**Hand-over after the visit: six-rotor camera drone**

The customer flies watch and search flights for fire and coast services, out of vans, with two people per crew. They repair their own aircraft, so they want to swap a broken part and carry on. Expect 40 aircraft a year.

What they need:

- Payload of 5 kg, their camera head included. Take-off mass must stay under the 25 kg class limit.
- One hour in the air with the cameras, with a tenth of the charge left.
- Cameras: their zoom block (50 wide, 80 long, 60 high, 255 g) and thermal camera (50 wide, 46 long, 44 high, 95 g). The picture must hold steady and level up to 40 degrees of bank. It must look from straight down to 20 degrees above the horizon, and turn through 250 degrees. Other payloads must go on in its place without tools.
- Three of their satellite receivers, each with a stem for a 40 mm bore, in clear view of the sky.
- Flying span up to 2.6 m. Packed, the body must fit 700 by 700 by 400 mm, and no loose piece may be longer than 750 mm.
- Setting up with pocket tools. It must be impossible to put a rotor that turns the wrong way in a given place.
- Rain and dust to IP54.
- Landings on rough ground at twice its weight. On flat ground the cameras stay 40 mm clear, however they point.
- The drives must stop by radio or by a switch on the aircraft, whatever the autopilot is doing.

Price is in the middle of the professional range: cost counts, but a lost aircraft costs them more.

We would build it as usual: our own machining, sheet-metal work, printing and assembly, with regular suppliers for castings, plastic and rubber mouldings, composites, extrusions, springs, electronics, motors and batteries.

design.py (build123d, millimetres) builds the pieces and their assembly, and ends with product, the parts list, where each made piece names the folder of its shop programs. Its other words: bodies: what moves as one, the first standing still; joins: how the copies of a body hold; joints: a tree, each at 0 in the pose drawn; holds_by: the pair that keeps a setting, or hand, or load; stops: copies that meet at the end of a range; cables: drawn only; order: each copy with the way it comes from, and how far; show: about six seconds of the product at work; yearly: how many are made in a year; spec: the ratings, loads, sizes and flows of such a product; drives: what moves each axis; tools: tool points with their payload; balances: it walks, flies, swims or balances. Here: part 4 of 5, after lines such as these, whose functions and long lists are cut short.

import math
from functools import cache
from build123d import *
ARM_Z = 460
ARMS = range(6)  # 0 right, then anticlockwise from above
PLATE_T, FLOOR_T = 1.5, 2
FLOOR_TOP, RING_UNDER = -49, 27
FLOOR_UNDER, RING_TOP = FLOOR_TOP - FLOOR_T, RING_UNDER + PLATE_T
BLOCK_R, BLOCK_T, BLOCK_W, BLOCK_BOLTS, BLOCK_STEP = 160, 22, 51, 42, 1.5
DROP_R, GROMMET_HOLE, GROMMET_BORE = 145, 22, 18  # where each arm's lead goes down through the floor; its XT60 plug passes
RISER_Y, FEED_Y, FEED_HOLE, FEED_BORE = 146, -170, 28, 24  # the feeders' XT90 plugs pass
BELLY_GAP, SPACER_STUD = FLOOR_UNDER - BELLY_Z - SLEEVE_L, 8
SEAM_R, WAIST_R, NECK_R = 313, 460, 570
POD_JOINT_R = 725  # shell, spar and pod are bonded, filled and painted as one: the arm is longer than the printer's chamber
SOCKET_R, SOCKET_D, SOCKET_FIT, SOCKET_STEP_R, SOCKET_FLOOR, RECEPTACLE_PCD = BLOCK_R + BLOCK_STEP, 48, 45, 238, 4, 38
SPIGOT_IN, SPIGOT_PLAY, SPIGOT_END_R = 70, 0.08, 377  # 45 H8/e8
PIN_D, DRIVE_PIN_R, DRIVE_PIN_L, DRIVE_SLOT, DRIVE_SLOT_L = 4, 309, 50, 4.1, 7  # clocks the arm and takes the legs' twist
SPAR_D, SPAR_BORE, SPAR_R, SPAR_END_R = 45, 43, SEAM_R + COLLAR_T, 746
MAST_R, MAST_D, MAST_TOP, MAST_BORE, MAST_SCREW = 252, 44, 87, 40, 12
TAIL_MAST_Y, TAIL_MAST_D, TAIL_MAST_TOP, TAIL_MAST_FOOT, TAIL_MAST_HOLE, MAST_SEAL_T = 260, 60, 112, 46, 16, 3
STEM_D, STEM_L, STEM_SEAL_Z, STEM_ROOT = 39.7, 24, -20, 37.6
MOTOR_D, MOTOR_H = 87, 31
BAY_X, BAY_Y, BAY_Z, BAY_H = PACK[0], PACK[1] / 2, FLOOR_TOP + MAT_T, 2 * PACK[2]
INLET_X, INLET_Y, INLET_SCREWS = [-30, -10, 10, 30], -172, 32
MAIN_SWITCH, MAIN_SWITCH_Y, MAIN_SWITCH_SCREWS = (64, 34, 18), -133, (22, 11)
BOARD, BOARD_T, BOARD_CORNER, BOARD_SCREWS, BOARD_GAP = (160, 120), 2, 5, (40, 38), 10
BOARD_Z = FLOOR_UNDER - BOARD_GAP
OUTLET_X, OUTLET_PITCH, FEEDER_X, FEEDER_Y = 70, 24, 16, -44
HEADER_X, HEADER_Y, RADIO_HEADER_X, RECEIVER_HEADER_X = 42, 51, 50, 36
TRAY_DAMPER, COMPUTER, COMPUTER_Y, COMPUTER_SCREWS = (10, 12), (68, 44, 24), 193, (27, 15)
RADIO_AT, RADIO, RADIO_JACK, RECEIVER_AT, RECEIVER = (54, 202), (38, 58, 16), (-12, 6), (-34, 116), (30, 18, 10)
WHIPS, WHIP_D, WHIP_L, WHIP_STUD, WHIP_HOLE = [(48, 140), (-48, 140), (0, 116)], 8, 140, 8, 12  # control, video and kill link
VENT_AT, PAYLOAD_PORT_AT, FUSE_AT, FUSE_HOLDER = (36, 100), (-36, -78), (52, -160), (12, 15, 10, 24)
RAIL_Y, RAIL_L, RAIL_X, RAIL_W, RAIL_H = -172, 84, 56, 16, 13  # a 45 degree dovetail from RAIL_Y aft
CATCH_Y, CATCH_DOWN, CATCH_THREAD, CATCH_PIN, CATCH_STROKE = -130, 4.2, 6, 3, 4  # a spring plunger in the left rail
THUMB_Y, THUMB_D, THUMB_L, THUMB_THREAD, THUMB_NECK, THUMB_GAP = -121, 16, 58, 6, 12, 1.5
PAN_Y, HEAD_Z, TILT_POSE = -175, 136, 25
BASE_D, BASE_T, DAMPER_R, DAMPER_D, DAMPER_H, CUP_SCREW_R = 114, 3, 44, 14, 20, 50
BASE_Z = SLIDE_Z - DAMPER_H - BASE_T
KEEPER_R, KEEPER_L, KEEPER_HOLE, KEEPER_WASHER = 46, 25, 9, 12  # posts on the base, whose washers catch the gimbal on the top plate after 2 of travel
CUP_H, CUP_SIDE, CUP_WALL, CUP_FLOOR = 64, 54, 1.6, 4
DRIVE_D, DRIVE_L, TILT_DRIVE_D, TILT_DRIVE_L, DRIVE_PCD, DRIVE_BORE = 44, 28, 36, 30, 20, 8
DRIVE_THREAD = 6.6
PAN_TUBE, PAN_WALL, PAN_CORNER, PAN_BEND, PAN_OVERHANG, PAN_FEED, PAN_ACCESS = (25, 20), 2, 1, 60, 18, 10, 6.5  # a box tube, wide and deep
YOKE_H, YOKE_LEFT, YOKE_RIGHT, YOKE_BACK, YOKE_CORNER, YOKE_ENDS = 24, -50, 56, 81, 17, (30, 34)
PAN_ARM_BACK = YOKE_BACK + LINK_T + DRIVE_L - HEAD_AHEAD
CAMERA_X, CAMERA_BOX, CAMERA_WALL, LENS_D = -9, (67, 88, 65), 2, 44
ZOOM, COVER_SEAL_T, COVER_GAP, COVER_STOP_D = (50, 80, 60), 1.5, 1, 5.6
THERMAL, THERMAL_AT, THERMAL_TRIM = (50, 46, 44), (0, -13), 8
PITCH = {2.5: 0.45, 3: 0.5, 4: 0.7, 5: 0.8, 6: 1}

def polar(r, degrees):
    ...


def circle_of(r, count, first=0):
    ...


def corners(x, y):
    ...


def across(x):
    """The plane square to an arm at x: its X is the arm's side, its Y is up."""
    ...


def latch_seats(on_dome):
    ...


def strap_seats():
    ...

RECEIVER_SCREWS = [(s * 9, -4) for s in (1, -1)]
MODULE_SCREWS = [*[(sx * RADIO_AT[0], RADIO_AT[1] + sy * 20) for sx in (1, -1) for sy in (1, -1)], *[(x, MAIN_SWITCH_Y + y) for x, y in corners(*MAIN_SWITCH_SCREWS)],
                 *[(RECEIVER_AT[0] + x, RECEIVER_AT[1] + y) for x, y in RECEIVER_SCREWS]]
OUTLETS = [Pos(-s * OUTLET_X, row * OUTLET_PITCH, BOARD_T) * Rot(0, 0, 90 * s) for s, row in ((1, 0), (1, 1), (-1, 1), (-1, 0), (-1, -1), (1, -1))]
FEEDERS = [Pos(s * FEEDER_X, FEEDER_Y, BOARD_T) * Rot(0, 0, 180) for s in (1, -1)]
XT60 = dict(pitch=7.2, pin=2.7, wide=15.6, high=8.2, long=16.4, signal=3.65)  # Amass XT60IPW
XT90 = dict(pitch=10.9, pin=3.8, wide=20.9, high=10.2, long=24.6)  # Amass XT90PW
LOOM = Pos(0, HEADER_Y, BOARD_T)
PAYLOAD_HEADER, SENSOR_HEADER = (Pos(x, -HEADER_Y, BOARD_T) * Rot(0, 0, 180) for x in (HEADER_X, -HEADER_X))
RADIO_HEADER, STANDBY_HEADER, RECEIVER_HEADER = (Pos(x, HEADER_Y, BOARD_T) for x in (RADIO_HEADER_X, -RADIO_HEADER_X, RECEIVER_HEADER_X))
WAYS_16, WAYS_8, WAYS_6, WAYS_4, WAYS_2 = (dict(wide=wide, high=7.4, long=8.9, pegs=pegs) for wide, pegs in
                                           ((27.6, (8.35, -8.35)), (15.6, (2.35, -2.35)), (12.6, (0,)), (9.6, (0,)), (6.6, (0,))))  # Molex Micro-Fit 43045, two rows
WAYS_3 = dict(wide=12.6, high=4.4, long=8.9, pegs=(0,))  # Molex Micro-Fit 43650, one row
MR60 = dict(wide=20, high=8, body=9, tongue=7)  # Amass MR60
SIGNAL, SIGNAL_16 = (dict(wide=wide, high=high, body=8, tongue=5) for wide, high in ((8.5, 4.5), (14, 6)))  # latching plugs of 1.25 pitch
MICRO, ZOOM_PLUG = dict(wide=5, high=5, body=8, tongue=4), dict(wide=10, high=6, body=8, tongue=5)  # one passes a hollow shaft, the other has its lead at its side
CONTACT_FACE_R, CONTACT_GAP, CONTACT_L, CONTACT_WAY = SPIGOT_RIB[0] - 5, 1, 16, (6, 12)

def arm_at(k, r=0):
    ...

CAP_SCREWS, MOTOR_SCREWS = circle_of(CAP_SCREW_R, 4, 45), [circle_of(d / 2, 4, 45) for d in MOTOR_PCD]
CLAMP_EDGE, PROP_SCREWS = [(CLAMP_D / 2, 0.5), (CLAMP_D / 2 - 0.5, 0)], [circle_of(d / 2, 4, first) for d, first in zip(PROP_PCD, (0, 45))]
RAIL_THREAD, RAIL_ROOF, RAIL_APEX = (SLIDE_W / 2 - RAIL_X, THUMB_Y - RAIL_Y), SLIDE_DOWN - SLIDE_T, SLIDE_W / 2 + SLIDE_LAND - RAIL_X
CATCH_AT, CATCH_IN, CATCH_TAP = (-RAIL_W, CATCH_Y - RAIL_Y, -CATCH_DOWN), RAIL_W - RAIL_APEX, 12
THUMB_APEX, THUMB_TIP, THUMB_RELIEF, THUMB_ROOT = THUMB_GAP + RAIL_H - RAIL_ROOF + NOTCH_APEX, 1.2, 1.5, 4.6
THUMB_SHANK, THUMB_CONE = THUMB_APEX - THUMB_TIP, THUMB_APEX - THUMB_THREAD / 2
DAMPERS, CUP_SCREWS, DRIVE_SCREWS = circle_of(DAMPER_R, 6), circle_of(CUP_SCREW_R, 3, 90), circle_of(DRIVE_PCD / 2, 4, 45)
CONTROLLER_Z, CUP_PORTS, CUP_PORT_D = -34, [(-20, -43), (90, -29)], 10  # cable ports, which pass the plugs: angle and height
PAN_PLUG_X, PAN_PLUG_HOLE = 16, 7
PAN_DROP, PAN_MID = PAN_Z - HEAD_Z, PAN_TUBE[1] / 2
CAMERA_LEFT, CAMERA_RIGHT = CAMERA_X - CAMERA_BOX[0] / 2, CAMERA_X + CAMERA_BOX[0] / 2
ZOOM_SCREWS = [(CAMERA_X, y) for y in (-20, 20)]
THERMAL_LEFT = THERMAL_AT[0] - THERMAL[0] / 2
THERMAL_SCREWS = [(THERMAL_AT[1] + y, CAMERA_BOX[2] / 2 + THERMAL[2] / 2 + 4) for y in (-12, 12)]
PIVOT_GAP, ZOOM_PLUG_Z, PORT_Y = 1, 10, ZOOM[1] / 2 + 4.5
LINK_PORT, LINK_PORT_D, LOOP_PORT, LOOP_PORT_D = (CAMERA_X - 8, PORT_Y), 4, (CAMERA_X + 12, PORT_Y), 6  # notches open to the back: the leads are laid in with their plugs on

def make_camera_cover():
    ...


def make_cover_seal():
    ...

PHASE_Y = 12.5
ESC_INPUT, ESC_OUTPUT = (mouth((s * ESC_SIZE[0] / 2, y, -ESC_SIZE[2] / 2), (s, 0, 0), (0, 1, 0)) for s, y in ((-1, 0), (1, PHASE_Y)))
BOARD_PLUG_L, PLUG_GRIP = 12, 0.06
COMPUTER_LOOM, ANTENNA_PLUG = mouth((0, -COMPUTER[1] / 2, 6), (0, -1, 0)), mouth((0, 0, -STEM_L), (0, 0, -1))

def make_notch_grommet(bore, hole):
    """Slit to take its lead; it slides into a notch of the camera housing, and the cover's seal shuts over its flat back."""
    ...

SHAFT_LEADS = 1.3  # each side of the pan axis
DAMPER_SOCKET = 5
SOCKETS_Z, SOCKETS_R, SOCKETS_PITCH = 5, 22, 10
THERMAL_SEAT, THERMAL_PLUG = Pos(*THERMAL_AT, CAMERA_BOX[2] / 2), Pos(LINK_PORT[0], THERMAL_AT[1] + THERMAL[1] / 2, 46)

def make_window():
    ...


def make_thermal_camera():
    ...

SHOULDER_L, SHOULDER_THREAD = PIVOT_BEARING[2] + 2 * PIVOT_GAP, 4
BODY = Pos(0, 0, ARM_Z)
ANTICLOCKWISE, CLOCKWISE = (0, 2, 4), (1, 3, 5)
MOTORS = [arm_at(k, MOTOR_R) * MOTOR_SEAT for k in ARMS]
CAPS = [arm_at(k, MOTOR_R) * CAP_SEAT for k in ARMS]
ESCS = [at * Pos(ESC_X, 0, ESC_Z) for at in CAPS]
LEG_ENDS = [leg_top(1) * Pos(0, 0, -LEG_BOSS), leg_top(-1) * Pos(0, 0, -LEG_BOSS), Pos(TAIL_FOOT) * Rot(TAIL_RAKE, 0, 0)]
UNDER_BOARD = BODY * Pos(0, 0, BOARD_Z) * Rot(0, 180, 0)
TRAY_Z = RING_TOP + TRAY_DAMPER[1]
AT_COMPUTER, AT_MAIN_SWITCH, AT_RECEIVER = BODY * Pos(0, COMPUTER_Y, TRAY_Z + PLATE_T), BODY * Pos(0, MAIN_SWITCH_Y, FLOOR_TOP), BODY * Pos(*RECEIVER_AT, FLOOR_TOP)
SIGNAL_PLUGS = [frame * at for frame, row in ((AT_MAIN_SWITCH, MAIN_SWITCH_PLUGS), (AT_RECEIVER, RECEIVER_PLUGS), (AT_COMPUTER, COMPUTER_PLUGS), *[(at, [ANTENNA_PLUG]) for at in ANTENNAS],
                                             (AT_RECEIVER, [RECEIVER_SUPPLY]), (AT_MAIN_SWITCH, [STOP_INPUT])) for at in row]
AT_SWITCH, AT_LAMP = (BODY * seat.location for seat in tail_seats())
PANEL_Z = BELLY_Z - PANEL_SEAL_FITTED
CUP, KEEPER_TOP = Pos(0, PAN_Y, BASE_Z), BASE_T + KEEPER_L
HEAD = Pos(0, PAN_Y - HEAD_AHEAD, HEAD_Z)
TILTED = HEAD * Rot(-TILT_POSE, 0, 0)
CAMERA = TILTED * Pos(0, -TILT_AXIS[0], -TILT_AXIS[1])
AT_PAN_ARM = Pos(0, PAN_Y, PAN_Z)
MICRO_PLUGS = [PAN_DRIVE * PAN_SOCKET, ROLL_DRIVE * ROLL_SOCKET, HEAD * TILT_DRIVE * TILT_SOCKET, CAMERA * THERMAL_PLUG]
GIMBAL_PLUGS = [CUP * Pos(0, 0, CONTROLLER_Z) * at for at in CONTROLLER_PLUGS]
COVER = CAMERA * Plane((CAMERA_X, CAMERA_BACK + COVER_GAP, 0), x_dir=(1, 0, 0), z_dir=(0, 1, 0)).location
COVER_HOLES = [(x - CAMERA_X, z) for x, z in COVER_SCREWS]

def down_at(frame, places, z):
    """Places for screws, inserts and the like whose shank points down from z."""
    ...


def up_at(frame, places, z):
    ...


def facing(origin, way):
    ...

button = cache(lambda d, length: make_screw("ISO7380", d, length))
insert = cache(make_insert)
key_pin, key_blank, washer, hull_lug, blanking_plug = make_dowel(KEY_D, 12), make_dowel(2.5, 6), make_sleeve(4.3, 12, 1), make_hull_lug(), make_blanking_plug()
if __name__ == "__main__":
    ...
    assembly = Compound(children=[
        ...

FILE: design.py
        CAMERA * facing((CAMERA_X, -CAMERA_BOX[1] / 2 - 1, 0), (0, -1, 0)) * make_window(),  # Window-1
        CAMERA * THERMAL_SEAT * make_thermal_camera(),  # Thermal camera-1
        *[at * button(3, 10) for at in up_at(CAMERA * across(THERMAL_LEFT).location, THERMAL_SCREWS, -5)],  # Thermal screw
        *[at * blanking_plug for at in up_at(TILTED * across(CAMERA_LEFT).location, DRIVE_SCREWS, 0)],  # Blanking plug
        CAMERA * Pos(*LINK_PORT, CAMERA_BOX[2] / 2 - CAMERA_WALL) * make_notch_grommet(2, LINK_PORT_D),  # Camera grommet-1
        CAMERA * Pos(*LOOP_PORT, CAMERA_BOX[2] / 2 - CAMERA_WALL) * make_notch_grommet(3.5, LOOP_PORT_D),  # Loop grommet-1
        COVER * Pos(0, 0, -COVER_SEAL_T) * make_cover_seal(),  # Cover seal-1
        COVER * make_camera_cover(),  # Camera cover-1
        *[at * insert(2.5, 5) for at in down_at(COVER, COVER_HOLES, 0)],  # Cover insert
        *[at * button(2.5, 6) for at in down_at(COVER, COVER_HOLES, PLATE_T)],  # Cover screw
    ])


# ================================================================ product
GREY, BLACK, BLACK_METAL, BARE = "#c4c8d2 paint", "#1c1c1e plastic", "#202022 anodised aluminium", "aluminium"
AL, AL_SHEET, AL_HARD = "aluminium 6061-T6", "aluminium 5052-H32", "aluminium 7075-T6"
MOTOR = "brushless outrunner motor 87 x 31, 100 rpm/V, 44 V 1100 W, 36 slots 42 poles, N42SH magnets in a steel ring, half of each hand with its own screw circles and phase order"
GIMBAL_MOTOR = "gimbal motor 44 x 28 with encoder and hollow shaft, 12 V 6 W, 0.2 N m, %s"
BELT = "hook-and-loop webbing strap 25 x 800 with buckle"
BONDED_SEAL = "bonded sealing washer M5, steel ring with rubber lip"
TILT_MOTOR = "gimbal motor 36 x 30 with encoder and hollow shaft, 12 V 4 W, 0.1 N m"
SUPPLY_PLUG, PHASE_PLUG = "sealed two-pole plug 60 A with signal pin, IP67", "sealed three-pole plug 60 A, IP67"
PLUNGER = "spring index plunger M6, pin 3, stroke 4, 3 to 12 N, with knob, without rest position"


def made(material, finish, *names, **more):
    return {name: {"folder": name.lower().replace(" ", "_"), "material": material, "finish": finish, **more} for name in names}


def standard(size, *names, finish="stainless steel"):
    return {name: {"bought": size, "finish": finish} for name in names}


def unit(name, bought, finish, grams, material="PA6", threads=()):
    return {name: {"bought": bought, "finish": finish, "material": material, "grams": grams, **({"threads": list(threads)} if threads else {})}}


def thread(d, start, end, male=False, pitch=None):
    return {"male": male, "d": d, "pitch": pitch or PITCH[d], "from": list(start), "to": list(end)}


def tapped_holes(d, places, z0, z1):
    return [thread(d, (*at, z0), (*at, z1)) for at in places]


def copies(name, count, first=1):
    return [f"{name}-{n}" for n in range(first, first + count)]


def of_arm(k, name, count=1):
    return copies(name, count, k * count + 1)


def of_hand(k, name):
    """Arm k's copy of a piece that differs with the hand of its rotor."""
    return f"{name if k in ANTICLOCKWISE else 'Clockwise ' + name.lower()}-{k // 2 + 1}"


def aim(frame, way=(0, 0, 1)):
    return [round(v, 5) for v in (frame * Pos(*way)).position - frame.position]


def spot(frame, at=(0, 0, 0)):
    return [round(v, 3) for v in (frame * Pos(*at)).position]


def put(names, way=None, travel=30):
    return {"put": [names] if isinstance(names, str) else list(names), **({"from": list(way), "travel": travel} if way else {})}


def group(name, steps, way, travel):
    return [{"group": name, "steps": steps}, put("@" + name, way, travel)]


TOP, BOTTOM, FRONT, REAR, RIGHT, LEFT = (0, 0, 1), (0, 0, -1), (0, -1, 0), (0, 1, 0), (1, 0, 0), (-1, 0, 0)
COVERS = ["Mast stub-1", "Stub cover-1", "Mirrored stub cover-1", "Mast stub-2", "Stub cover-2", "Mirrored stub cover-2"]
STUB_SEALS = [f"{name} seal-{n}" for n in (1, 2) for name in ("Mast stub", "Stub", "Mirrored stub")]
SHELLS = [*copies("Arm shell", 4), "Left leg shell-1", "Right leg shell-1"]
PROPELLERS = [f"{'Anticlockwise' if k in ANTICLOCKWISE else 'Clockwise'} propeller-{k // 2 + 1}" for k in ARMS]
LEGS = ["Front leg-1", "Front leg-2", "Tail leg-1"]
WHIP_NAMES = {"Control whip": "868 MHz", "Video whip": "2.4 GHz", "Kill whip": "433 MHz"}
SIGNAL_SOCKETS = ["Main switch-1"] * 2 + ["Kill receiver-1"] * 2 + ["Flight computer-1"] * 6 + copies("Antenna", 3) + ["Kill receiver-1", "Main switch-1"]
MICRO_SOCKETS = ["Pan stator-1", "Roll stator-1", "Tilt stator-1", "Thermal camera-1"]
BOARD_PLUGS = [("Outlet", OUTLETS), ("Feeder", FEEDERS), ("Loom", [LOOM]), ("Payload header", [PAYLOAD_HEADER]), ("Sensor header", [SENSOR_HEADER]),
               ("Header", [RADIO_HEADER]), ("Standby header", [STANDBY_HEADER]), ("Receiver header", [RECEIVER_HEADER])]


def motor_fixed(k):
    return [of_hand(k, "Motor base"), *of_arm(k, "Motor stator"), *of_arm(k, "Motor winding"), *of_arm(k, "Motor bearing outer", 2)]


def motor_turning(k):
    return [of_hand(k, "Motor bell"), *of_arm(k, "Motor magnets"), *of_arm(k, "Motor bearing inner", 2)]


def arm_joins(k):
    """Each contact is potted in its carrier, and the two are renewed as one with their lead; screws alone hold the carriers and the socket."""
    n = k + 1
    bonded = [(COVERS[k], f"Arm socket-{n}"), (STUB_SEALS[k], COVERS[k]), (f"Stub contact-{n}", f"Arm receptacle-{n}"), (f"Key blank-{n}", COVERS[k]),
              (f"Arm contact-{n}", f"Arm plug-{n}"), (f"Plug seal-{n}", f"Arm plug-{n}"), (f"Drive pin-{n}", f"Arm spigot-{n}"), (f"Spar-{n}", f"Arm spigot-{n}"),
              (SHELLS[k], f"Spar-{n}"), (f"Key pin-{n}", SHELLS[k]), (of_hand(k, "Motor mount"), f"Spar-{n}"), (f"Pod-{n}", f"Spar-{n}"), (f"Cap seal-{n}", f"Pod-{n}"),
              (f"Heat pad-{n}", f"Speed controller-{n}")]  # the last two by their own adhesive backs
    pressed = [(f"Mount pin-{n}", of_hand(k, "Motor mount")), (f"Mount pin-{n}", f"Spar-{n}"), *[(insert, f"Pod-{n}") for insert in of_arm(k, "Cap insert", 4) + of_arm(k, "Controller insert", 2)]]
    plugged = [(f"Stub contact-{n}", f"Arm contact-{n}"), (f"Controller plug-{n}", f"Speed controller-{n}"), (f"Phase plug-{n}", f"Speed controller-{n}")]  # sprung contacts that part again
    return [[f"Arm socket-{n}", f"Root block-{n}", "clamp"]] + [[*pair, "glue"] for pair in bonded] + [[*pair, "press"] for pair in pressed + plugged]


def plug_in(name, frame):
    return put(name, aim(frame, REAR), 12)


def signal_plugs(*numbers):
    return [plug_in(f"Signal plug-{n}", SIGNAL_PLUGS[n - 1]) for n in numbers]


HELD_PLUGS = [(1, 2, 6), (3, 4, 5)]  # the outlet plugs in the right and the left holder


def outlet_steps(n):
    out = aim(UNDER_BOARD * OUTLETS[3 * n], REAR)
    return group(f"outlet plugs {n + 1}", [put(f"Plug holder-{n + 1}"), put([f"Outlet plug-{p}" for p in HELD_PLUGS[n]], out, 20)], out, 12)


def stub_steps(k):
    out, inward = aim(arm_at(k), RIGHT), aim(arm_at(k), LEFT)
    carrier = [put(of_arm(k, "Arm receptacle")), put(of_arm(k, "Stub contact"), out)]
    return group(f"stub {k + 1}", [put(of_arm(k, "Arm socket")), put(COVERS[k], out, 140), put(STUB_SEALS[k], inward, 130), put(of_arm(k, "Key blank"), out),
                                   *group(f"receptacle {k + 1}", carrier, out, 100), put(of_arm(k, "Receptacle screw", 2), out, 100)], out, 200)


def arm_steps(k):
    out, inward, up, down, lid = aim(arm_at(k), RIGHT), aim(arm_at(k), LEFT), aim(MOTORS[k]), aim(MOTORS[k], BOTTOM), aim(CAPS[k])
    aside = aim(arm_at(k), FRONT)
    plug = [put(of_arm(k, "Arm plug")), put(of_arm(k, "Arm contact"), inward, 60), put(of_arm(k, "Plug seal"), out, 40)]
    steps = [put(of_arm(k, "Arm spigot")), put(of_arm(k, "Spigot seal"), inward, 70), put(of_arm(k, "Drive pin"), aside, 60), put(of_arm(k, "Spar"), out, 70),
             put(SHELLS[k], out, 440), put(of_arm(k, "Key pin"), inward, 80), put(of_arm(k, "Arm washer", 2), TOP), put(of_arm(k, "Shell screw", 2), TOP),
             put(of_hand(k, "Motor mount"), out, 40), put(of_arm(k, "Mount pin"), aside, 50), put(of_arm(k, "Pod"), out, 100), put(of_arm(k, "Cap insert", 4) + of_arm(k, "Controller insert", 2), lid),
             *group(f"plug {k + 1}", plug, inward, 80), put(of_arm(k, "Plug screw", 2)[0], aim(arm_at(k), REAR)), put(of_arm(k, "Plug screw", 2)[1], aside),
             put(motor_fixed(k) + motor_turning(k), down, 50), put(of_arm(k, "Motor screw", 4), up, 60), put(of_arm(k, "Speed controller"), lid), put(of_arm(k, "Controller screw", 2), lid),
             *[{"put": of_arm(k, name) + of_arm(k, name + " seal"), "path": [aim(ESCS[k] * at, (0, 9, 0)), aim(CAPS[k], (0, 0, 30))]} for name, at in (("Controller plug", ESC_INPUT), ("Phase plug", ESC_OUTPUT))],
             put(of_arm(k, "Heat pad") + of_arm(k, "Cap seal"), lid), put(of_arm(k, "Pod cap"), lid), put(of_arm(k, "Cap screw", 4), lid)]
    return [*group(f"arm {k + 1}", steps, out, 120), put(of_arm(k, "Lock seal ring") + of_arm(k, "Lock seal lip"), TOP), put(of_arm(k, "Lock screw"), TOP)]


def leg_steps(n):
    up, down, aside = aim(LEG_ENDS[n]), aim(LEG_ENDS[n], BOTTOM), aim(LEG_ENDS[n], RIGHT)
    lower = [put(f"Ferrule-{n + 1}", down, 70), put(f"Foot-{n + 1}", down, 60)] if n < 2 else [put("Skid tee-1", down, 50), put("Skid-1", RIGHT, 200), put("Skid cap-1", RIGHT), put("Skid cap-2", LEFT)]
    return [*group(f"leg {n + 1}", [put(LEGS[n]), put(f"Leg plug-{n + 1}", up, 50), *lower], down, 50), put(f"Leg screw-{n + 1}", aside)]


def latch_steps(on_dome):
    seats = enumerate(latch_seats(on_dome), 5 if on_dome else 1)
    return [step for n, seat in seats for step in (put(f"Latch post-{n}", aim(seat.location)), *[put(f"{name}-{n}", aim(seat.location, BOTTOM), 20) for name in ("Latch pad", "Latch screw")])]


def frame_steps():
    board = [put("Power board-1"), put([f"{kind} socket-{n + 1}" for kind, seats in BOARD_PLUGS for n in range(len(seats))], BOTTOM)]
    ring = [put("Ring plate-1"), put("Ring grommet-1", TOP), put(copies("Battery socket", 4), TOP), put(copies("Inlet screw", 8), TOP), put(copies("Tray damper", 4), TOP), put(copies("Lock nut", 12), BOTTOM),
            put("Standby fuse-1", TOP), put("Panel nut-4", BOTTOM)]
    tray = [put("Avionics tray-1"), put("Flight computer-1", TOP), put(copies("Tray screw", 4), BOTTOM)]
    stops = [step for n in range(1, 5) for step in group(f"stop {n}", [put(f"Battery stop-{n}"), put(f"Stop insert-{n}", BOTTOM)], TOP, 90)]
    return [put("Floor plate-1"), put([*copies("Grommet", 7), "Feeder grommet-1"], TOP), put(copies("Root block", 6), TOP), put(copies("Frame screw", 10) + copies("Rail spacer", 2), BOTTOM),
            *group("tail post", [put("Tail post-1"), put(copies("Post insert", 4), BOTTOM, 100), put(copies("Post insert", 4, 5), TOP)], TOP, 100), put(copies("Post screw", 4), BOTTOM, 100),
            put(["Main switch-1", "Kill receiver-1", "Control radio-1", "Video radio-1"], TOP, 90), put(copies("Module screw", len(MODULE_SCREWS)), BOTTOM), *signal_plugs(1, 2, 3, 14),
            put([f"{name}-1" for name in WHIP_NAMES], BOTTOM), put(copies("Whip nut", 3), TOP, 90),
            put(copies("Belly spacer", 4) + copies("Board spacer", 4), BOTTOM), put(copies("Belly screw", 4) + copies("Board screw", 4), TOP, 90), put("Battery mat-1", TOP, 90),
            *group("ring", ring, TOP, 40), put(copies("Frame screw", 12, 11) + copies("Post screw", 4, 5), TOP), *stops, put(copies("Stop screw", 4), BOTTOM),
            {"put": copies("Battery belt", 2), "in_place": "threaded"},  # while both faces of the floor are open; their ends stay unbuckled
            *group("board", board, BOTTOM, 90), put(copies("Board screw", 4, 5), BOTTOM),
            *[plug_in(f"{kind} plug-{n}", UNDER_BOARD * at) for kind, seats in BOARD_PLUGS[1:] for n, at in enumerate(seats, 1)],
            *group("tray", tray, TOP, 40), put(copies("Tray screw", 4, 5), TOP), plug_in("Computer plug-1", AT_COMPUTER * COMPUTER_LOOM), *signal_plugs(7, 8)]


def shell_steps():
    lugs = [step for n in range(1, 9) for step in (put(f"Deck lug-{n}", BOTTOM), put(f"Lug insert-{n}", BOTTOM))]
    side_screws = [{"put": copies("Lug screw", 2, first), "path": [[0, 0, -15], [inward, 0, 0], [0, 0, -95]]} for first, inward in ((5, -20), (7, 20))]  # through the floor's windows, with a ball-end key
    hull = [put("Hull-1"), put(copies("Hull lug", 4), BOTTOM, 80), put(copies("Hull insert", 4), BOTTOM, 80),
            *[put(name, aim(at, way)) for at, names in ((AT_SWITCH, ("Panel seal-1", "Safety switch-1", "Panel nut-1")), (AT_LAMP, ("Lamp seal-1", "Status lamp-1", "Lamp nut-1")))
              for name, way in zip(names, (TOP, TOP, BOTTOM))]]
    belly = [put("Belly-1"), put(["Post grommet-1", "Belly seal-1", *copies("Panel seal", 2, 2), *copies("Whip grommet", 3)], BOTTOM, 70),
             put(["Vent-1", "Payload socket-1"], BOTTOM), put(copies("Panel nut", 2, 2), TOP, 70), put(copies("Spacer seal", 6), TOP, 70), put(copies("Belly sleeve", 6), TOP, 70)]
    antennas = [step for n in (1, 2, 3) for step in group(f"antenna {n}", [put(f"Antenna-{n}"), put(f"Antenna seal-{n}", BOTTOM), *signal_plugs(10 + n)], TOP, 40)]
    return [*group("hull", hull, TOP, 130), put(copies("Hull screw", 4), BOTTOM, 110), *[step for k in ARMS for step in stub_steps(k)], put(copies("Socket screw", 6), TOP), put(copies("Pinch screw", 6), TOP, 50),
            *[step for n in (0, 1) for step in outlet_steps(n)], *signal_plugs(5, 6, 9, 10),
            {"put": ["Signal plug-4"], "path": [[0, 8, 0], [0, 0, 25], [0, -50, 0], [0, 0, 120]]},
            {"put": ["Signal plug-15"], "path": [[8, 0, 0], [0, 0, 25], [0, 40, 0], [0, 0, 120]]}, put("Deck seal-1", TOP, 70),
            *group("deck", [put("Deck-1"), *lugs, put("Tail mast-1", TOP), *latch_steps(False), put("Dome seal-1", TOP)], TOP, 90), put(copies("Lug screw", 4), BOTTOM, 110), *side_screws,
            *group("belly", belly, BOTTOM, 170), put(copies("Belly washer", 2), BOTTOM), put(copies("Sleeve screw", 2), BOTTOM),
            put("Rail tie-1", BOTTOM), put(["Payload rail-1", "Fixed rail-1"], BOTTOM), put(copies("Rail screw", 4), BOTTOM, 40),
            put("Mast seal-1", TOP), *antennas, put(copies("Antenna screw", 6)[::2], REAR), put(copies("Antenna screw", 6)[1::2], FRONT, 14)]


def gimbal_steps():
    back, ahead, under = aim(CAMERA, REAR), aim(CAMERA, FRONT), aim(CAMERA, BOTTOM)
    micro = [plug_in(f"Micro plug-{n}", at) for n, at in enumerate(MICRO_PLUGS, 1)]
    camera = [put("Camera housing-1"), put(copies("Cover insert", 4), back), put("Pivot insert-1", LEFT), put("Window-1", ahead), put(["Tilt stator-1", "Tilt rotor-1"], RIGHT),
              {"put": copies("Tilt screw", 4), "path": [[-14, 0, 0], [90 * v for v in back]]}, put("Zoom camera-1", back, 100), put(copies("Zoom screw", 2), under),
              put(copies("Blanking plug", 4), LEFT), put("Thermal camera-1", RIGHT, 70), put(copies("Thermal screw", 2), LEFT), micro[3], put(copies("Zoom plug", 2), back),
              put(["Camera grommet-1", "Loop grommet-1"], back), put("Cover seal-1", back), put("Camera cover-1", back), put(copies("Cover screw", 4), back)]
    mount = [put("Gimbal base-1"), put(copies("Gimbal damper", 6) + copies("Keeper post", 3), TOP), put(copies("Keeper screw", 3, 4), BOTTOM), put("Payload plate-1", TOP),
             put(copies("Damper screw", 6) + copies("Keeper washer", 3), TOP), put(copies("Keeper screw", 3), TOP)]
    steps = [put("Gimbal cup-1"), put(copies("Cup insert", 7), TOP, 50), put(["Pan stator-1", "Pan rotor-1"], BOTTOM), put(copies("Pan screw", 4), TOP, 80), put("Micro plug-1", TOP, 80),
             *group("pan arm", [put("Pan arm-1"), put("Tube bush-1", TOP), put("Tube bush-2", FRONT)], BOTTOM, 30), put(copies("Tube screw", 4), BOTTOM), put("Tube cap-1", FRONT),
             put(["Roll stator-1", "Roll rotor-1"], FRONT), put(copies("Tube screw", 4, 5), REAR), micro[1],
             put("Roll yoke-1", FRONT), put([*copies("Drive screw", 4), "Cable bush-1"], FRONT, 110),
             *group("camera", camera, FRONT, 130), put(copies("Drive screw", 4, 5), RIGHT), put(["Pivot bearing outer-1", "Pivot bearing inner-1"], LEFT), put("Pivot screw-1", LEFT), micro[2],
             put("Shaft seal-1", TOP, 80), put("Gimbal controller-1", TOP, 50), put(copies("Gimbal board screw", 4), TOP, 50),
             *[plug_in(f"Gimbal plug-{n}", at) for n, at in enumerate(GIMBAL_PLUGS, 1)], *[put(f"Cup grommet-{n}", aim(Rot(0, 0, angle), RIGHT)) for n, (angle, _) in enumerate(CUP_PORTS, 1)],
             put("Cup seal-1", TOP), *group("mount", mount, TOP, 30), put(copies("Cup screw", 3), TOP, 40)]
    return [*group("gimbal", steps, FRONT, 260), put(["Catch body-1", "Catch pin-1"], LEFT), put("Thumb screw-1", BOTTOM), put("Payload plug-1", BOTTOM)]


def closing_steps():
    return [*[put(pack, TOP, 170) for pack in copies("Battery", 4)], {"put": copies("Belt end", 2), "in_place": "tied"},
            put(copies("Battery plug", 4), TOP, 80), *group("dome", [put("Dome-1"), *latch_steps(True)], TOP, 80),
            *[put(f"Latch strap-{n}", aim(seat.location)) for n, (seat, _) in enumerate(strap_seats(), 1)],
            *[put(names, aim(MOTORS[k], BOTTOM)) for k in ARMS for names in (PROPELLERS[k], of_arm(k, "Propeller clamp"), of_arm(k, "Propeller screw", 4))]]


def wire(d, colour, *ways):
    """A cable along straight runs with rounded corners. Each way is (body, frame, points); a corner moves with its body."""
    points = [(body, (frame * Pos(*at)).position) for body, frame, run in ways for at in run]
    runs = [(b - a).normalized() for (_, a), (_, b) in zip(points, points[1:])]
    through = [(*points[0], runs[0])]
    for (body, corner), before, after in zip(points[1:], runs, runs[1:]):
        back = (3.1 * d + 0.5) * math.tan(math.radians(before.get_angle(after)) / 2)
        through += [(body, corner - before * back, before), (body, corner + after * back, after)] if back > 0.3 else [(body, corner, after)]
    through.append((*points[-1], runs[-1]))
    return {"d": d, "finish": colour + " rubber", "through": [[body, [round(v, 2) for v in at], [round(v, 4) for v in way]] for body, at, way in through]}


def lead(d, colour, *points, frame=BODY):
    return wire(d, colour, ("airframe", frame, points))

def arm_cables(k):
    """Supply and signal from the board to the stub's contact, on from the arm's to the speed controller, and its three phases."""
    side, row = (1 if k in (0, 1, 5) else -1), (0, 1, 1, 0, -1, -1)[k]
    level, mouth = BOARD_Z - BOARD_T - XT60["high"] / 2, OUTLET_X + XT60["long"] + BOARD_PLUG_L
    turned = lambda r, t, z: tuple((Rot(0, 0, 60 * k) * Pos(r, t, z)).position)
    found = []
    for d, colour, t in ((3.6, "red", 3.5), (3.6, "black", -3.5), (2.5, "white", 0)):
        y, out = row * OUTLET_PITCH + side * t, -row * side * t
        below = [turned(DROP_R + 1.4 * out, 0, level), (side * (118 + out), row * (88 + out / 2), level), (side * (118 + out), y, level)] if row else [turned(DROP_R, t, level)]
        found.append(lead(d, colour, turned(CONTACT_FACE_R - CONTACT_GAP - BOARD_PLUG_L, t, 0), turned(DROP_R, t, 0), *below, (side * mouth, y, level)))
        slack = [(x, t, 13 * (-1) ** n) for n, x in enumerate(range(WAIST_R - 40, POD_JOINT_R - 30, 60))]  # so that either plug can be drawn
        over_pins = [(CONTACT_FACE_R + CONTACT_L, t, 0), (CONTACT_FACE_R + CONTACT_L + 4, t, 0), (DRIVE_PIN_R - 2, t, 5.5), (SPIGOT_END_R + 5, t, 5.5), *slack, (POD_JOINT_R - 10, t, 5.5), (SPAR_END_R + 1, t, 5.5)]
        found.append(wire(d, colour, ("airframe", arm_at(k), over_pins), ("airframe", ESCS[k] * ESC_INPUT, [(t, BOARD_PLUG_L + out, 0) for out in (5, 0)])))
    return found + [wire(2.5, colour, ("airframe", ESCS[k] * ESC_OUTPUT, [(6 * n, MR60["body"] + out, 0) for out in (0, 17)]), ("airframe", MOTORS[k], [(x, 3.5 * n - PHASE_Y, z) for x, z in ((33, 8), (31, -6.5))]))
                    for colour, n in zip(("yellow", "blue", "black") if k in ANTICLOCKWISE else ("blue", "yellow", "black"), (-1, 0, 1))]  # two phases crossed for one hand


def supply_cables():
    plug, pins, level = RING_TOP + 25, RING_TOP - 16, BOARD_Z - BOARD_T - XT90["high"] / 2
    end, plus, minus, found = FEEDER_Y - XT90["long"] - BOARD_PLUG_L, INLET_Y + 5.5, INLET_Y - 5.5, []
    switch, front = FLOOR_TOP + MAIN_SWITCH[2], MAIN_SWITCH_Y - MAIN_SWITCH[1] / 2
    for s in (1, -1):
        for colour, y, t in (("red", plus, -3), ("black", minus, 3)):
            found.append(lead(4.5, colour, (s * 10, y, plug), (s * 10, y, 73 + t), (s * (11 + t), -BAY_Y - 16, 73 + t), (s * (11 + t), -BAY_Y - 16, 5), (s * (11 + t), -BAY_Y, 5)))
            found.append(lead(4.5, colour, (s * 30, y, plug), (s * 30, y, 73 + t), (s * 24, -BAY_Y - 20, 73 + t), (s * 24, -BAY_Y, 73 + t)))
        found.append(lead(5, "blue", (s * 30, minus, pins), (s * 30, minus, -11 - 5 * s), (-s * 10, plus, -11 - 5 * s), (-s * 10, plus, pins)))
        found.append(lead(5, "red", (s * 30, plus, pins), (s * 30, plus, -1), (s * 26, -140, -20), (s * 26, -140, switch)))
        found.append(lead(5, "red", (s * 4, front, switch - 4), (s * 4, FEED_Y + 3, switch - 4), (s * 4, FEED_Y + 3, level), (s * FEEDER_X + 5.4, end - 14, level), (s * FEEDER_X + 5.4, end, level)))
        found.append(lead(5, "black", (s * 10, minus, pins), (s * 10, minus, -22), (s * 4, FEED_Y - 4, -40), (s * 4, FEED_Y - 4, level - 7), (s * FEEDER_X - 5.4, end - 30, level - 7),
                          (s * FEEDER_X - 5.4, end - 10, level), (s * FEEDER_X - 5.4, end, level)))
    (x, y), fuse, over_board = FUSE_AT, RING_TOP - FUSE_HOLDER[3], BOARD_Z + BOARD_GAP / 2 - 0.5
    header = [(RADIO_HEADER_X, HEADER_Y + WAYS_6["long"] + BOARD_PLUG_L + out, BOARD_Z - BOARD_T - WAYS_6["high"] / 2) for out in (20, 0)]
    return found + [lead(2, "red", (34, plus, pins), (34, plus, -5), (x - 3, y, -5), (x - 3, y, fuse)),
                    lead(2, "red", (x + 3, y, fuse), (x + 3, y, -34), (9.3, FEED_Y, -34), (9.3, FEED_Y, over_board - 3), (30, -134, over_board), (30, 92, over_board), *header)]


def from_plug(n, straight=8, aside=0.0):
    """The first two points of the lead that leaves signal plug n."""
    return [tuple((BODY.inverse() * SIGNAL_PLUGS[n - 1] * Pos(aside, SIGNAL["body"] + out)).position) for out in (0, straight)]


def avionics_cables():
    level, end = BOARD_Z - BOARD_T - WAYS_4["high"] / 2, HEADER_Y + WAYS_4["long"] + BOARD_PLUG_L
    sockets, radio, port, stud = TRAY_Z + PLATE_T + 6, FLOOR_TOP + RADIO[2], PANEL_Z + 12, FLOOR_UNDER + WHIP_STUD
    (x, y), single_row = PAYLOAD_PORT_AT, BOARD_Z - BOARD_T - WAYS_3["high"] / 2
    slack = [(x, y, -73), (x, -152, -73), (-57, -152, -73), (-57, -100, -73), (-HEADER_X, -86, level)]  # the belly comes down far enough to unplug it
    found = [lead(5, "black", (0, end, level), (0, end + 8, level), (13, 102, -80), (13, 120, -80), (0, RISER_Y, -80), (0, RISER_Y, sockets), (0, COMPUTER_Y - COMPUTER[1] / 2 - SIGNAL_16["body"], sockets)),
             lead(2.5, "black", (x, y, port), *slack, (-HEADER_X, -end, level)),
             lead(2, "grey", (x - 3, y, port), (x - 3, y, -75), (-84, y, -78), (-84, 100, -78), (-90, 205, -70), (-90, 205, -41), (-73, 205, -41)),
             lead(2, "red", (-RECEIVER_HEADER_X, end, level), (-RECEIVER_HEADER_X, 100, level), (-2, RISER_Y - 6, level), (-2, RISER_Y - 6, -43), *from_plug(14, 7)[::-1]),
             lead(2, "red", (-RADIO_HEADER_X, end, level), (-RADIO_HEADER_X, 114, level), (-62, 150, level), (-90, 195, -70), (-90, 195, -41), (-73, 195, -41)),
             lead(2, "grey", *from_plug(1, 5), (55, -129, -32), (67, -126, -32), (67, -126, -74), (HEADER_X, -100, single_row), (HEADER_X, -end, single_row)),
             lead(2, "orange", *from_plug(2), (-62, -114, -43), (-102, -117, -43), (-112, -104, -43), (-112, 104, -43), (-102, 117, -43), (-76, 114, -43), *from_plug(3, 6)[::-1]),
             lead(2.5, "black", *from_plug(13), (0, TAIL_MAST_Y, 36), (0, 244, 36), *from_plug(9)[::-1]),
             lead(2, "brown", (*WHIPS[2], stud), (*WHIPS[2], -28), (-25, RECEIVER_AT[1], -28), (-25, RECEIVER_AT[1], FLOOR_TOP + RECEIVER[2]))]
    # The stop switch's open contact has its own two-core lead to the main switch; its closed one goes to the receiver
    found.append(wire(2, "orange", ("airframe", AT_SWITCH, [(1.5, 0, -13.4), (1.5, 0, -30)]),
                      ("airframe", BODY, [(30, 228, -12), (30, 150, -12), (30, 128, -43), (76, 114, -43), (102, 117, -43), (112, 104, -43),
                                          (112, -104, -43), (102, -117, -43), (62, -114, -43), *from_plug(15)[::-1]])))
    for colour, t in (("red", -0.75), ("black", -2.25)):
        found.append(wire(1.2, colour, ("airframe", AT_SWITCH, [(t, 0, -13.4), (t, 0, -30)]), ("airframe", BODY, [(-30 + t, 230, -12), (-30 + t, 160, -12), *from_plug(4, 8, t)[::-1]])))
    for colour, t in (("red", 1.5), ("black", -1.5)):
        found.append(wire(1.2, colour, ("airframe", AT_LAMP, [(t, 0, -11.3), (t, 0, -30)]), ("airframe", BODY, [(7 + t, 244, sockets), from_plug(10, 8, t)[0]])))
    for n, s in enumerate((1, -1)):
        mast = [(MAST_R - 6, -17, 19.8), (SOCKET_STEP_R - 8, -17, 19.8), (SOCKET_STEP_R - 22, -20, 7), (BLOCK_R - 8, -20, 7), (DROP_R - 5, 0, 7), (DROP_R - 5, 0, -58)]  # beside the shank
        rise = [(100, 70, -58), (86, 110, -58), (30, 112, -58), (5.5, RISER_Y, -58), (5.5, RISER_Y, 36)]
        found.append(lead(2.5, "black", *from_plug(11 + n), *[(s * x, s * y, z) for x, y, z in mast], *[(s * x, y, z) for x, y, z in rise], *from_plug(5 + n, 12)[::-1]))
        found.append(lead(2.5, "black", (s * 62, 226, radio), (s * 62, 226, sockets), *from_plug(7 + n, 16)[::-1]))
        jack = (s * RADIO_AT[0], RADIO_AT[1] + RADIO_JACK[0])
        found.append(lead(2, "brown", (*WHIPS[n], stud), (*WHIPS[n], -19), (*jack, -19), (*jack, radio + RADIO_JACK[1])))
    return found


def gimbal_cables():
    (angle, port), (_, inlet) = CUP_PORTS
    plug, sockets, under, back = (PAYLOAD_PORT_AT[0], PAYLOAD_PORT_AT[1] - PAN_Y), CONTROLLER_Z + SOCKETS_Z, CONTROLLER_Z - 14, PAN_ARM_BACK + PAN_MID
    end, roof = SOCKETS_R + SIGNAL["body"], ZOOM_PLUG_Z + ZOOM_PLUG["high"] / 2
    to_shaft = lambda s: [(s * SOCKETS_PITCH / 2, -end, sockets), (s * SOCKETS_PITCH / 2, -end - 8, sockets), (s * SOCKETS_PITCH / 2, -end - 8, under + 4), (s * SHAFT_LEADS, 0, under + 4), (s * SHAFT_LEADS, 0, -CUP_H)]
    in_tube = lambda s: [(s * SHAFT_LEADS, 0, -PAN_MID), *[(s * SHAFT_LEADS, back - PAN_BEND + y, z - PAN_MID - PAN_BEND) for y, z in circle_of(PAN_BEND + 1, 16, 11.25)[3::-1]]]
    from_micro = lambda n, straight: [tuple((MICRO_PLUGS[n - 1] * Pos(0, MICRO["body"] + out)).position) for out in (straight, 0)]
    inside = wire(3.5, "black", ("airframe", CUP, [(-end, -5, sockets), (-end - 12, -5, sockets), (-end - 12, -5, under - 4), (-10, -7, under - 4), (*polar(36, angle), port), (*polar(BASE_D / 2 + 1, angle), port)]))
    loop = [("airframe", CUP, (75, -4, -75), (0.1, 0.7, -0.7)), ("pan link", CUP, (77, 60, -140), (0, 0.1, -1)), ("pan link", CUP, (56, 44, -168), (-0.8, -0.6, 0)),  # slack for the whole pan and tilt
            ("camera", CAMERA, (LOOP_PORT[0] + 12, PORT_Y, 47), LEFT), ("camera", CAMERA, (*LOOP_PORT, 35), BOTTOM), ("camera", CAMERA, (*LOOP_PORT, roof), BOTTOM)]
    return [lead(3.5, "black", (*plug, ARM_Z + PANEL_Z - 28 - BASE_Z), (*plug, inlet), (0, plug[1], inlet), (0, end, inlet), frame=CUP),
            lead(2, "black", (end, 0, sockets), (end + 8, 0, sockets), (end + 8, 0, under), (PAN_PLUG_X, 0, under), (PAN_PLUG_X, 0, MICRO["body"] - CUP_H), frame=CUP),
            wire(2, "black", ("airframe", CUP, to_shaft(-1)), ("pan link", AT_PAN_ARM, [*in_tube(-1), (-SHAFT_LEADS, back, -PAN_DROP - PAN_OVERHANG - 12)]), ("pan link", Pos(), from_micro(2, 14))),
            wire(2, "black", ("airframe", CUP, to_shaft(1)), ("pan link", AT_PAN_ARM, [*in_tube(1), (SHAFT_LEADS, back, -PAN_DROP), (0, PAN_ARM_BACK, -PAN_DROP)]),
                 ("roll link", HEAD, [(0, YOKE_BACK - 7, 0), (36, YOKE_BACK - 7, 0), (50, YOKE_BACK - 21, 0)]), ("roll link", Pos(), from_micro(3, 8)[1:])),
            {**inside, "through": inside["through"] + [[body, spot(frame, at), aim(frame, way)] for body, frame, at, way in loop]},
            wire(2, "black", ("camera", Pos(), from_micro(4, PORT_Y - THERMAL_PLUG.position.Y - MICRO["body"])[::-1]), ("camera", CAMERA, [(*LINK_PORT, roof)]))]


product = {
    "name": "Hexacopter camera drone",
    "yearly": 40,
    "pieces": {
        **made("ABS", GREY, "Hull", "Belly", "Deck", "Dome"),
        **made("PA12", GREY, "Arm shell", "Left leg shell", "Right leg shell", "Stub cover", "Mirrored stub cover", "Mast stub", "Tail mast", "Pod"),
        **made(AL_SHEET, GREY, "Pod cap"),
        **made("PA12", BLACK, "Tail post", "Skid tee", "Deck lug", "Hull lug", "Latch pad", "Battery stop", "Gimbal cup", "Camera housing", "Arm receptacle", "Arm plug", "Plug holder"),
        **made(AL_HARD, BLACK_METAL, "Floor plate", "Ring plate", "Avionics tray", "Camera cover"),
        **made(AL, BLACK_METAL, "Latch post", "Leg plug", "Propeller clamp", "Payload plate", "Rail tie", "Gimbal base", "Pan arm"),
        **made(AL, BLACK_METAL, "Fixed rail", threads=[thread(CATCH_THREAD, CATCH_AT, (CATCH_TAP - RAIL_W, *CATCH_AT[1:]))]),
        **made(AL, BLACK_METAL, "Payload rail", threads=tapped_holes(THUMB_THREAD, [RAIL_THREAD], 0, -RAIL_H)),
        **made(AL_HARD, BLACK_METAL, "Thumb screw", threads=[thread(THUMB_THREAD, (0, 0, THUMB_RELIEF), (0, 0, THUMB_CONE), True)]),
        **made(AL, BARE, "Root block", "Arm socket", "Arm spigot", "Motor mount", "Clockwise motor mount", "Belly sleeve", "Ferrule"),
        **made(AL_SHEET, BLACK_METAL, "Roll yoke"),
        **made("foam", "#161618 foam", "Deck seal", "Mast seal", "Cover seal", "Plug seal", "Cap seal", "Cup seal"),  # closed-cell EPDM sponge, as is the dome's seal
        **made("foam", "#8d9099 foam", "Dome seal"),
        **made("foam", "#303030 foam", "Battery mat"),
        **made("FR4", "green", "Power board"),
        **unit("Motor base", MOTOR, BLACK_METAL, 45, AL, tapped_holes(4, MOTOR_SCREWS[0], 0, -6.5)),
        **unit("Clockwise motor base", MOTOR, BLACK_METAL, 45, AL, tapped_holes(4, MOTOR_SCREWS[1], 0, -6.5)),
        **unit("Motor stator", MOTOR, "steel", 75, "electrical steel M270-35A"),
        **unit("Motor winding", MOTOR, "copper", 55, "copper"),
        **unit("Motor bearing outer", MOTOR, "stainless steel", 4, "stainless steel 420"),
        **unit("Motor bearing inner", MOTOR, "stainless steel", 2, "stainless steel 420"),
        **unit("Motor bell", MOTOR, BLACK_METAL, 60, AL, tapped_holes(3, PROP_SCREWS[0], -MOTOR_H, 7.2 - MOTOR_H)),
        **unit("Clockwise motor bell", MOTOR, BLACK_METAL, 60, AL, tapped_holes(3, PROP_SCREWS[1], -MOTOR_H, 7.2 - MOTOR_H)),
        **unit("Motor magnets", MOTOR, "nickel", 28, "steel DC01"),
        **unit("Anticlockwise propeller", "carbon propeller 30 x 10.5, three blades, CCW, screw circle 23, balanced to 6 g mm", "#1a1a1a plastic", 130, "carbon fibre"),
        **unit("Clockwise propeller", "carbon propeller 30 x 10.5, three blades, CW, screw circle 27, balanced to 6 g mm", "#1a1a1a plastic", 130, "carbon fibre"),
        **unit("Speed controller", "potted brushless speed controller 12S 50 V 60 A with metal back, lugs and sealed sockets, IP67, phase current limit set to 28 A", BLACK_METAL, 60, AL),
        **unit("Heat pad", "soft silicone gap pad 30 x 44 x 1.5, 3 W/m K, self-adhesive", "#8fa3b8 rubber", 5, "silicone"),
        **unit("Spar", "roll-wrapped carbon fibre tube 45 x 43, 100 GPa, cut and jig-drilled", GREY, 91, "carbon fibre"),
        **unit("Front leg", "carbon fibre tube 28 x 26", "#26262a plastic", 52, "carbon fibre"),
        **unit("Tail leg", "carbon fibre tube 28 x 26, short", "#26262a plastic", 43, "carbon fibre"),
        **unit("Skid", "carbon fibre tube 20 x 18", "#26262a plastic", 27, "carbon fibre"),
        **unit("Foot", "rubber tube foot for 28 tube", "black rubber", 18, "rubber EPDM"),
        **unit("Skid cap", "rubber skid foot for 20 tube, with cored cushion", "black rubber", 9, "rubber EPDM"),
        **unit("Stub contact", "XT60I-F plug 60 A with signal pin, for the stub", "yellow plastic", 4),
        **unit("Arm contact", "XT60I-M plug 60 A with signal pin", "yellow plastic", 4),
        **unit("Spigot seal", "ORING 42.5x1.5", "black rubber", 0.3, "rubber NBR"), **unit("Antenna seal", "ORING 37.5x1.5", "black rubber", 0.3, "rubber NBR"),
        **unit("Spacer seal", "rubber sealing washer 8 x 14 x 2.5", "black rubber", 0.3, "rubber EPDM"),
        **unit("Lock seal ring", BONDED_SEAL, "blackened steel", 0.3, "stainless steel 316"), **unit("Lock seal lip", BONDED_SEAL, "black rubber", 0.03, "rubber NBR"),
        **unit("Latch strap", "rubber tension strap with two eyes, 40 free", "black rubber", 1.5, "rubber EPDM"),
        **unit("Battery", "lithium-ion battery pack 6S 22.2 V 27 Ah with protection board, thermistor, 90 A fuse and two lifting loops", "#2b3f63 plastic", 2250, "PVC"),
        **unit("Battery belt", BELT, "#a02820 fabric", 10, "fabric"), **unit("Belt end", BELT, "#a02820 fabric", 8, "fabric"),
        **unit("Battery socket", "XT90E-M panel connector 90 A", "yellow plastic", 9),
        **unit("Battery plug", "XT90-S anti-spark plug 90 A", "yellow plastic", 9),
        **unit("Feeder socket", "XT90PW-M board connector 90 A", "yellow plastic", 7),
        **unit("Feeder plug", "XT90-F plug 90 A", "yellow plastic", 7),
        **unit("Outlet socket", "XT60IPW-M board connector 60 A with signal pin", "yellow plastic", 4),
        **unit("Outlet plug", "XT60I-F plug 60 A with signal pin", "yellow plastic", 4),
        **unit("Loom socket", "Micro-Fit 3.0 header, 16 ways, 5 A", BLACK, 4), **unit("Loom plug", "Micro-Fit 3.0 plug, 16 ways, 5 A", BLACK, 4),
        **unit("Header socket", "Micro-Fit 3.0 header, 4 ways, 5 A", BLACK, 1), **unit("Header plug", "Micro-Fit 3.0 plug, 4 ways, 5 A", BLACK, 1),
        **unit("Payload header socket", "Micro-Fit 3.0 header, 8 ways, 5 A", BLACK, 2), **unit("Payload header plug", "Micro-Fit 3.0 plug, 8 ways, 5 A", BLACK, 2),
        **unit("Standby header socket", "Micro-Fit 3.0 header, 6 ways, 5 A", BLACK, 1.5), **unit("Standby header plug", "Micro-Fit 3.0 plug, 6 ways, 5 A", BLACK, 1.5),
        **unit("Sensor header socket", "Micro-Fit 3.0 header, one row, 3 ways, 5 A", BLACK, 0.8), **unit("Sensor header plug", "Micro-Fit 3.0 plug, one row, 3 ways, 5 A", BLACK, 0.8),
        **unit("Receiver header socket", "Micro-Fit 3.0 header, 2 ways, 5 A", BLACK, 0.6), **unit("Receiver header plug", "Micro-Fit 3.0 plug, 2 ways, 5 A", BLACK, 0.6),
        **unit("Controller plug", SUPPLY_PLUG, BLACK, 4), **unit("Controller plug seal", SUPPLY_PLUG, "red rubber", 0.1, "silicone"),
        **unit("Phase plug", PHASE_PLUG, BLACK, 4), **unit("Phase plug seal", PHASE_PLUG, "red rubber", 0.1, "silicone"),
        **unit("Gimbal plug", "latching plug, 1.25 pitch, two rows, 10 ways, 1.5 A", "#e8e4d8 plastic", 0.4), **unit("Micro plug", "keyed micro plug 5 square, 8 poles, 1 A, IP67", BLACK, 0.4),
        **unit("Zoom plug", "right-angle latching plug, 10 ways, 1.5 A", "#e8e4d8 plastic", 0.6),
        **unit("Standby fuse", "panel fuse holder M12 with fuse 5 x 20, 4 A, 60 V DC", BLACK, 7, threads=[thread(12, (0, 0, 0), (0, 0, -12), True, 0.75)]),
        **unit("Signal plug", "latching plug, 1.25 pitch, 6 ways, 1 A", "#e8e4d8 plastic", 0.3), **unit("Computer plug", "latching plug, 1.25 pitch, 16 ways, 1.5 A", "#e8e4d8 plastic", 0.7),
        **unit("Main switch", "latching solid-state main switch 60 V 200 A with pre-charge, current sensor, one on input and two off inputs", "#2a5db0 plastic", 60, AL, tapped_holes(3, corners(*MAIN_SWITCH_SCREWS), 0, 6)),
        **unit("Kill receiver", "flight termination receiver 433 MHz with coded on and stop outputs, 5 V 0.3 W", "#a02820 plastic", 9, threads=tapped_holes(3, RECEIVER_SCREWS, 0, 6)),
        **{name: unit(name, f"whip antenna {band}, M8 stud and SMA lead", BLACK, 11, threads=[thread(8, (0, 0, 0), (0, 0, WHIP_STUD), True, 0.75)])[name] for name, band in WHIP_NAMES.items()},
        **unit("Flight computer", "flight computer with three inertial sensors and barometer, 5 V 3 W", "#e07020 plastic", 75, AL, tapped_holes(3, corners(*COMPUTER_SCREWS), 0, 6)),
        **unit("Control radio", "control and telemetry radio 868 MHz, 5 V 2 W", BLACK_METAL, 45, AL, tapped_holes(3, corners(0, 20)[:2], 0, 6)),
        **unit("Video radio", "network video radio 2.4 GHz, 12 V 6 W", BLACK_METAL, 70, AL, tapped_holes(3, corners(0, 20)[:2], 0, 6)),
        **unit("Antenna", "GNSS receiver with compass, 5 V 0.3 W", "#f4f2f2 plastic", 40, "ASA", [thread(4, (0, s * STEM_D / 2, -MAST_SCREW), (0, s * 11, -MAST_SCREW)) for s in (1, -1)]),
        **unit("Safety switch", "sealed latching stop switch M12, one normally closed and one normally open contact, IP67, 5 V", "red plastic", 6, threads=[thread(12, (0, 0, 0), (0, 0, -14), True, 0.75)]),
        **unit("Status lamp", "sealed LED indicator M8, IP67, 5 V 0.1 W", "green plastic", 4, threads=[thread(8, (0, 0, 0), (0, 0, -12), True, 0.75)]),
        **unit("Vent", "membrane vent M12, IP67", BLACK, 3, threads=[thread(12, (0, 0, 0), (0, 0, -8), True, 0.75)]),
        **unit("Payload socket", "push-pull panel socket M12, 8 poles, IP67, 3 A", "nickel", 9, "brass C360", [thread(12, (0, 0, 0), (0, 0, -12), True, 0.75)]),
        **unit("Payload plug", "push-pull plug, 8 poles, IP67, 3 A", BLACK, 10),
        **unit("Panel nut", "panel nut M12 x 0.75", "nickel", 2, "brass C360", [thread(12, (0, 0, 0), (0, 0, 3), False, 0.75)]),
        **{name: unit(name, "panel nut M8 x 0.75", "nickel", 1, "brass C360", [thread(8, (0, 0, 0), (0, 0, 2.5), False, 0.75)])[name] for name in ("Lamp nut", "Whip nut")},
        **unit("Grommet", "rubber grommet 18 for a 22 hole, panel 2", "black rubber", 1.6, "rubber EPDM"),
        **unit("Ring grommet", "rubber grommet 18 for a 22 hole, panel 1.5", "black rubber", 1.6, "rubber EPDM"),
        **unit("Feeder grommet", "rubber grommet 24 for a 28 hole", "black rubber", 2, "rubber EPDM"),
        **unit("Whip grommet", "rubber grommet 7.5 for a 12 hole", "black rubber", 0.8, "rubber EPDM"),
        **unit("Loop grommet", "slit rubber grommet 3.5 for a 6 notch, panel 2", "black rubber", 0.25, "rubber EPDM"),
        **unit("Cup grommet", "slit rubber grommet 3.5 for a 10 hole", "black rubber", 0.4, "rubber EPDM"),
        **unit("Camera grommet", "slit rubber grommet 2 for a 4 notch, panel 2", "black rubber", 0.2, "rubber EPDM"),
        **unit("Shaft seal", "slit rubber cable seal 2 x 2 for an 8 hole", "black rubber", 0.3, "rubber EPDM"),
        **unit("Tube cap", "end cap for box tube 25 x 20 x 2", BLACK, 1.2, "HDPE"), **unit("Tube bush", "nylon press-in bush 7 x 10 x 3", BLACK, 0.1),
        **unit("Catch body", PLUNGER, "stainless steel", 3.5, "stainless steel 303", [thread(CATCH_THREAD, (0, 0, 0), (0, 0, -CATCH_IN), True)]), **unit("Catch pin", PLUNGER, "blackened steel", 3, "stainless steel 420"),
        **{name: unit(name, f"closed-cell EPDM foam cord 3, bonded to a ring of 54, {side}", "#8d9099 foam", 0.3, "foam")[name]
           for name, side in (("Mast stub seal", "side arm"), ("Stub seal", "right-hand diagonal"), ("Mirrored stub seal", "left-hand diagonal"))},
        **unit("Blanking plug", "rubber blanking plug for a 3.4 hole", "black rubber", 0.07, "rubber EPDM"),
        **unit("Cable bush", "nylon cable bush 6.4 for an 8 hole", BLACK, 0.2),
        **unit("Belly seal", "closed-cell EPDM foam cord 4, bonded to a ring", "#161618 foam", 3, "foam"),
        **unit("Panel seal", "rubber sealing washer 12 x 16 x 1", "black rubber", 0.1, "rubber NBR"),
        **unit("Lamp seal", "rubber sealing washer 8 x 11 x 1", "black rubber", 0.1, "rubber NBR"),
        **unit("Post grommet", "rubber grommet 39 for a 44 hole", "black rubber", 3, "rubber EPDM"),
        **unit("Belly spacer", "hexagon spacer M4 x 38, aluminium", BARE, 3.2, AL, tapped_holes(4, [(0, 0)], 0, BELLY_GAP)),
        **unit("Rail spacer", "hexagon spacer M4 x 38 with stud, stainless", "stainless steel", 12, "stainless steel 303", [thread(4, (0, 0, 0), (0, 0, -SPACER_STUD), True), thread(4, (0, 0, BELLY_GAP), (0, 0, 20))]),
        **unit("Keeper post", "hexagon spacer M3 x 25, aluminium", BLACK_METAL, 1.3, AL, tapped_holes(3, [(0, 0)], 0, KEEPER_L)),
        **unit("Keeper washer", "wide washer 3.2 x 12 x 1", "stainless steel", 0.8, "stainless steel 304"),
        **{name: unit(name, "large washer 4.3 x 12 x 1, to ISO 7093", "blackened steel", 0.8, "stainless steel 304")[name] for name in ("Arm washer", "Belly washer")},
        **unit("Mount pin", "slotted spring pin 4 x 45, to ISO 8752", "stainless steel", 2.8, "stainless spring steel 301"),
        **unit("Pivot screw", "shoulder screw 4 x 6, thread M3", "blackened steel", 1.4, "stainless steel 303", [thread(3, (0, 0, -SHOULDER_L), (0, 0, -SHOULDER_L - SHOULDER_THREAD), True)]),
        **unit("Board spacer", "hexagon spacer M3 x 10, brass", "brass", 1.5, "brass C360", tapped_holes(3, [(0, 0)], 0, BOARD_GAP)),
        # Tray and gimbal each hang at 16 to 17 Hz, under half of the rotors' hover speed
        **{name: unit(name, f"silicone vibration damper {d} x {h}, {rate} N/mm, M3 stud and socket", "black rubber", grams, "silicone",
                      [thread(3, (0, 0, 0), (0, 0, -6), True), thread(3, (0, 0, h), (0, 0, h - DAMPER_SOCKET))])[name]
           for name, d, h, rate, grams in (("Tray damper", *TRAY_DAMPER, 0.25, 1.5), ("Gimbal damper", DAMPER_D, DAMPER_H, 2, 4))},
        **unit("Pan stator", GIMBAL_MOTOR % "pan", BLACK_METAL, 55, AL, tapped_holes(3, DRIVE_SCREWS, 0, DRIVE_THREAD)),
        **unit("Pan rotor", GIMBAL_MOTOR % "pan", BLACK_METAL, 35, AL, tapped_holes(3, DRIVE_SCREWS, DRIVE_L, DRIVE_L - DRIVE_THREAD)),
        **unit("Roll stator", GIMBAL_MOTOR % "roll", BLACK_METAL, 55, AL, tapped_holes(3, DRIVE_SCREWS, 0, DRIVE_THREAD)),
        **unit("Roll rotor", GIMBAL_MOTOR % "roll", BLACK_METAL, 35, AL, tapped_holes(3, DRIVE_SCREWS, DRIVE_L, DRIVE_L - DRIVE_THREAD)),
        **unit("Tilt stator", TILT_MOTOR, BLACK_METAL, 40, AL, tapped_holes(3, DRIVE_SCREWS, 0, DRIVE_THREAD)),
        **unit("Tilt rotor", TILT_MOTOR, BLACK_METAL, 25, AL, tapped_holes(3, DRIVE_SCREWS, TILT_DRIVE_L, TILT_DRIVE_L - DRIVE_THREAD)),
        **unit("Gimbal controller", "three-axis gimbal controller board with 12 V 5 A converter, supply 44.4 V 1 W", "green plastic", 26, "FR4"),
        **unit("Zoom camera", "30x zoom camera block with inertial sensor and network encoder, input for a second camera, 12 V 6 W", "#23283c plastic", 255, AL, tapped_holes(3, [(0, y) for _, y in ZOOM_SCREWS], 0, 6)),
        **unit("Thermal camera", "thermal camera 640 x 512, 12 V 2 W", "#24262c plastic", 95, AL,
               [thread(3, (-THERMAL[0] / 2, y - THERMAL_AT[1], z - CAMERA_BOX[2] / 2), (6 - THERMAL[0] / 2, y - THERMAL_AT[1], z - CAMERA_BOX[2] / 2)) for y, z in THERMAL_SCREWS]),
        **unit("Window", "coated optical glass window 44 x 2", "#4a5f9a glass", 8, "glass"),
        **standard("BEARING 684", "Pivot bearing outer", "Pivot bearing inner"),
        **standard("ISO2338 2x12", "Key pin"), **standard("ISO2338 2.5x6", "Key blank"), **standard("ISO2338 4x50", "Drive pin"),
        **standard("ISO7380 M2.5x6", "Cover screw", finish="blackened steel"),
        **standard("ISO7380 M3x6", "Stop screw", "Module screw", "Board screw", "Tray screw", "Gimbal board screw", "Damper screw", "Cap screw", "Receptacle screw", "Controller screw"),
        **standard("ISO7380 M3x6", "Zoom screw", finish="blackened steel"),
        **standard("ISO7380 M3x8", "Latch screw", "Keeper screw", "Cup screw", "Tilt screw", "Tube screw"),
        **standard("ISO7380 M3x16", "Socket screw"), **standard("ISO4762 M4x20", "Pinch screw"), **standard("ISO4026 M4x10", "Plug screw"),
        **standard("ISO7380 M3x10", "Inlet screw", "Pan screw"), **standard("ISO7380 M3x10", "Drive screw", "Thermal screw", finish="blackened steel"),
        **standard("ISO7380 M4x8", "Frame screw", "Post screw", "Belly screw", "Lug screw", "Motor screw"),
        **standard("ISO7380 M4x10", "Antenna screw", finish="blackened steel"),
        **standard("ISO7380 M4x16", "Leg screw"), **standard("ISO7380 M4x30", "Rail screw"), **standard("ISO7380 M4x12", "Sleeve screw"),
        **standard("ISO7380 M4x12", "Shell screw", finish="blackened steel"), **standard("ISO7380 M5x12", "Lock screw", finish="blackened steel"),
        **standard("ISO7380 M3x5", "Hull screw"), **standard("INSERT M3x4", "Hull insert", finish="brass"), **standard("ISO4762 M3x20", "Propeller screw"),
        **standard("ISO10511 M3", "Lock nut"), **standard("INSERT M2.5x5", "Cover insert", finish="brass"),
        **standard("INSERT M3x5", "Stop insert", "Cap insert", "Controller insert", "Cup insert", "Pivot insert", finish="brass"), **standard("INSERT M4x6", "Post insert", "Lug insert", finish="brass"),
    },
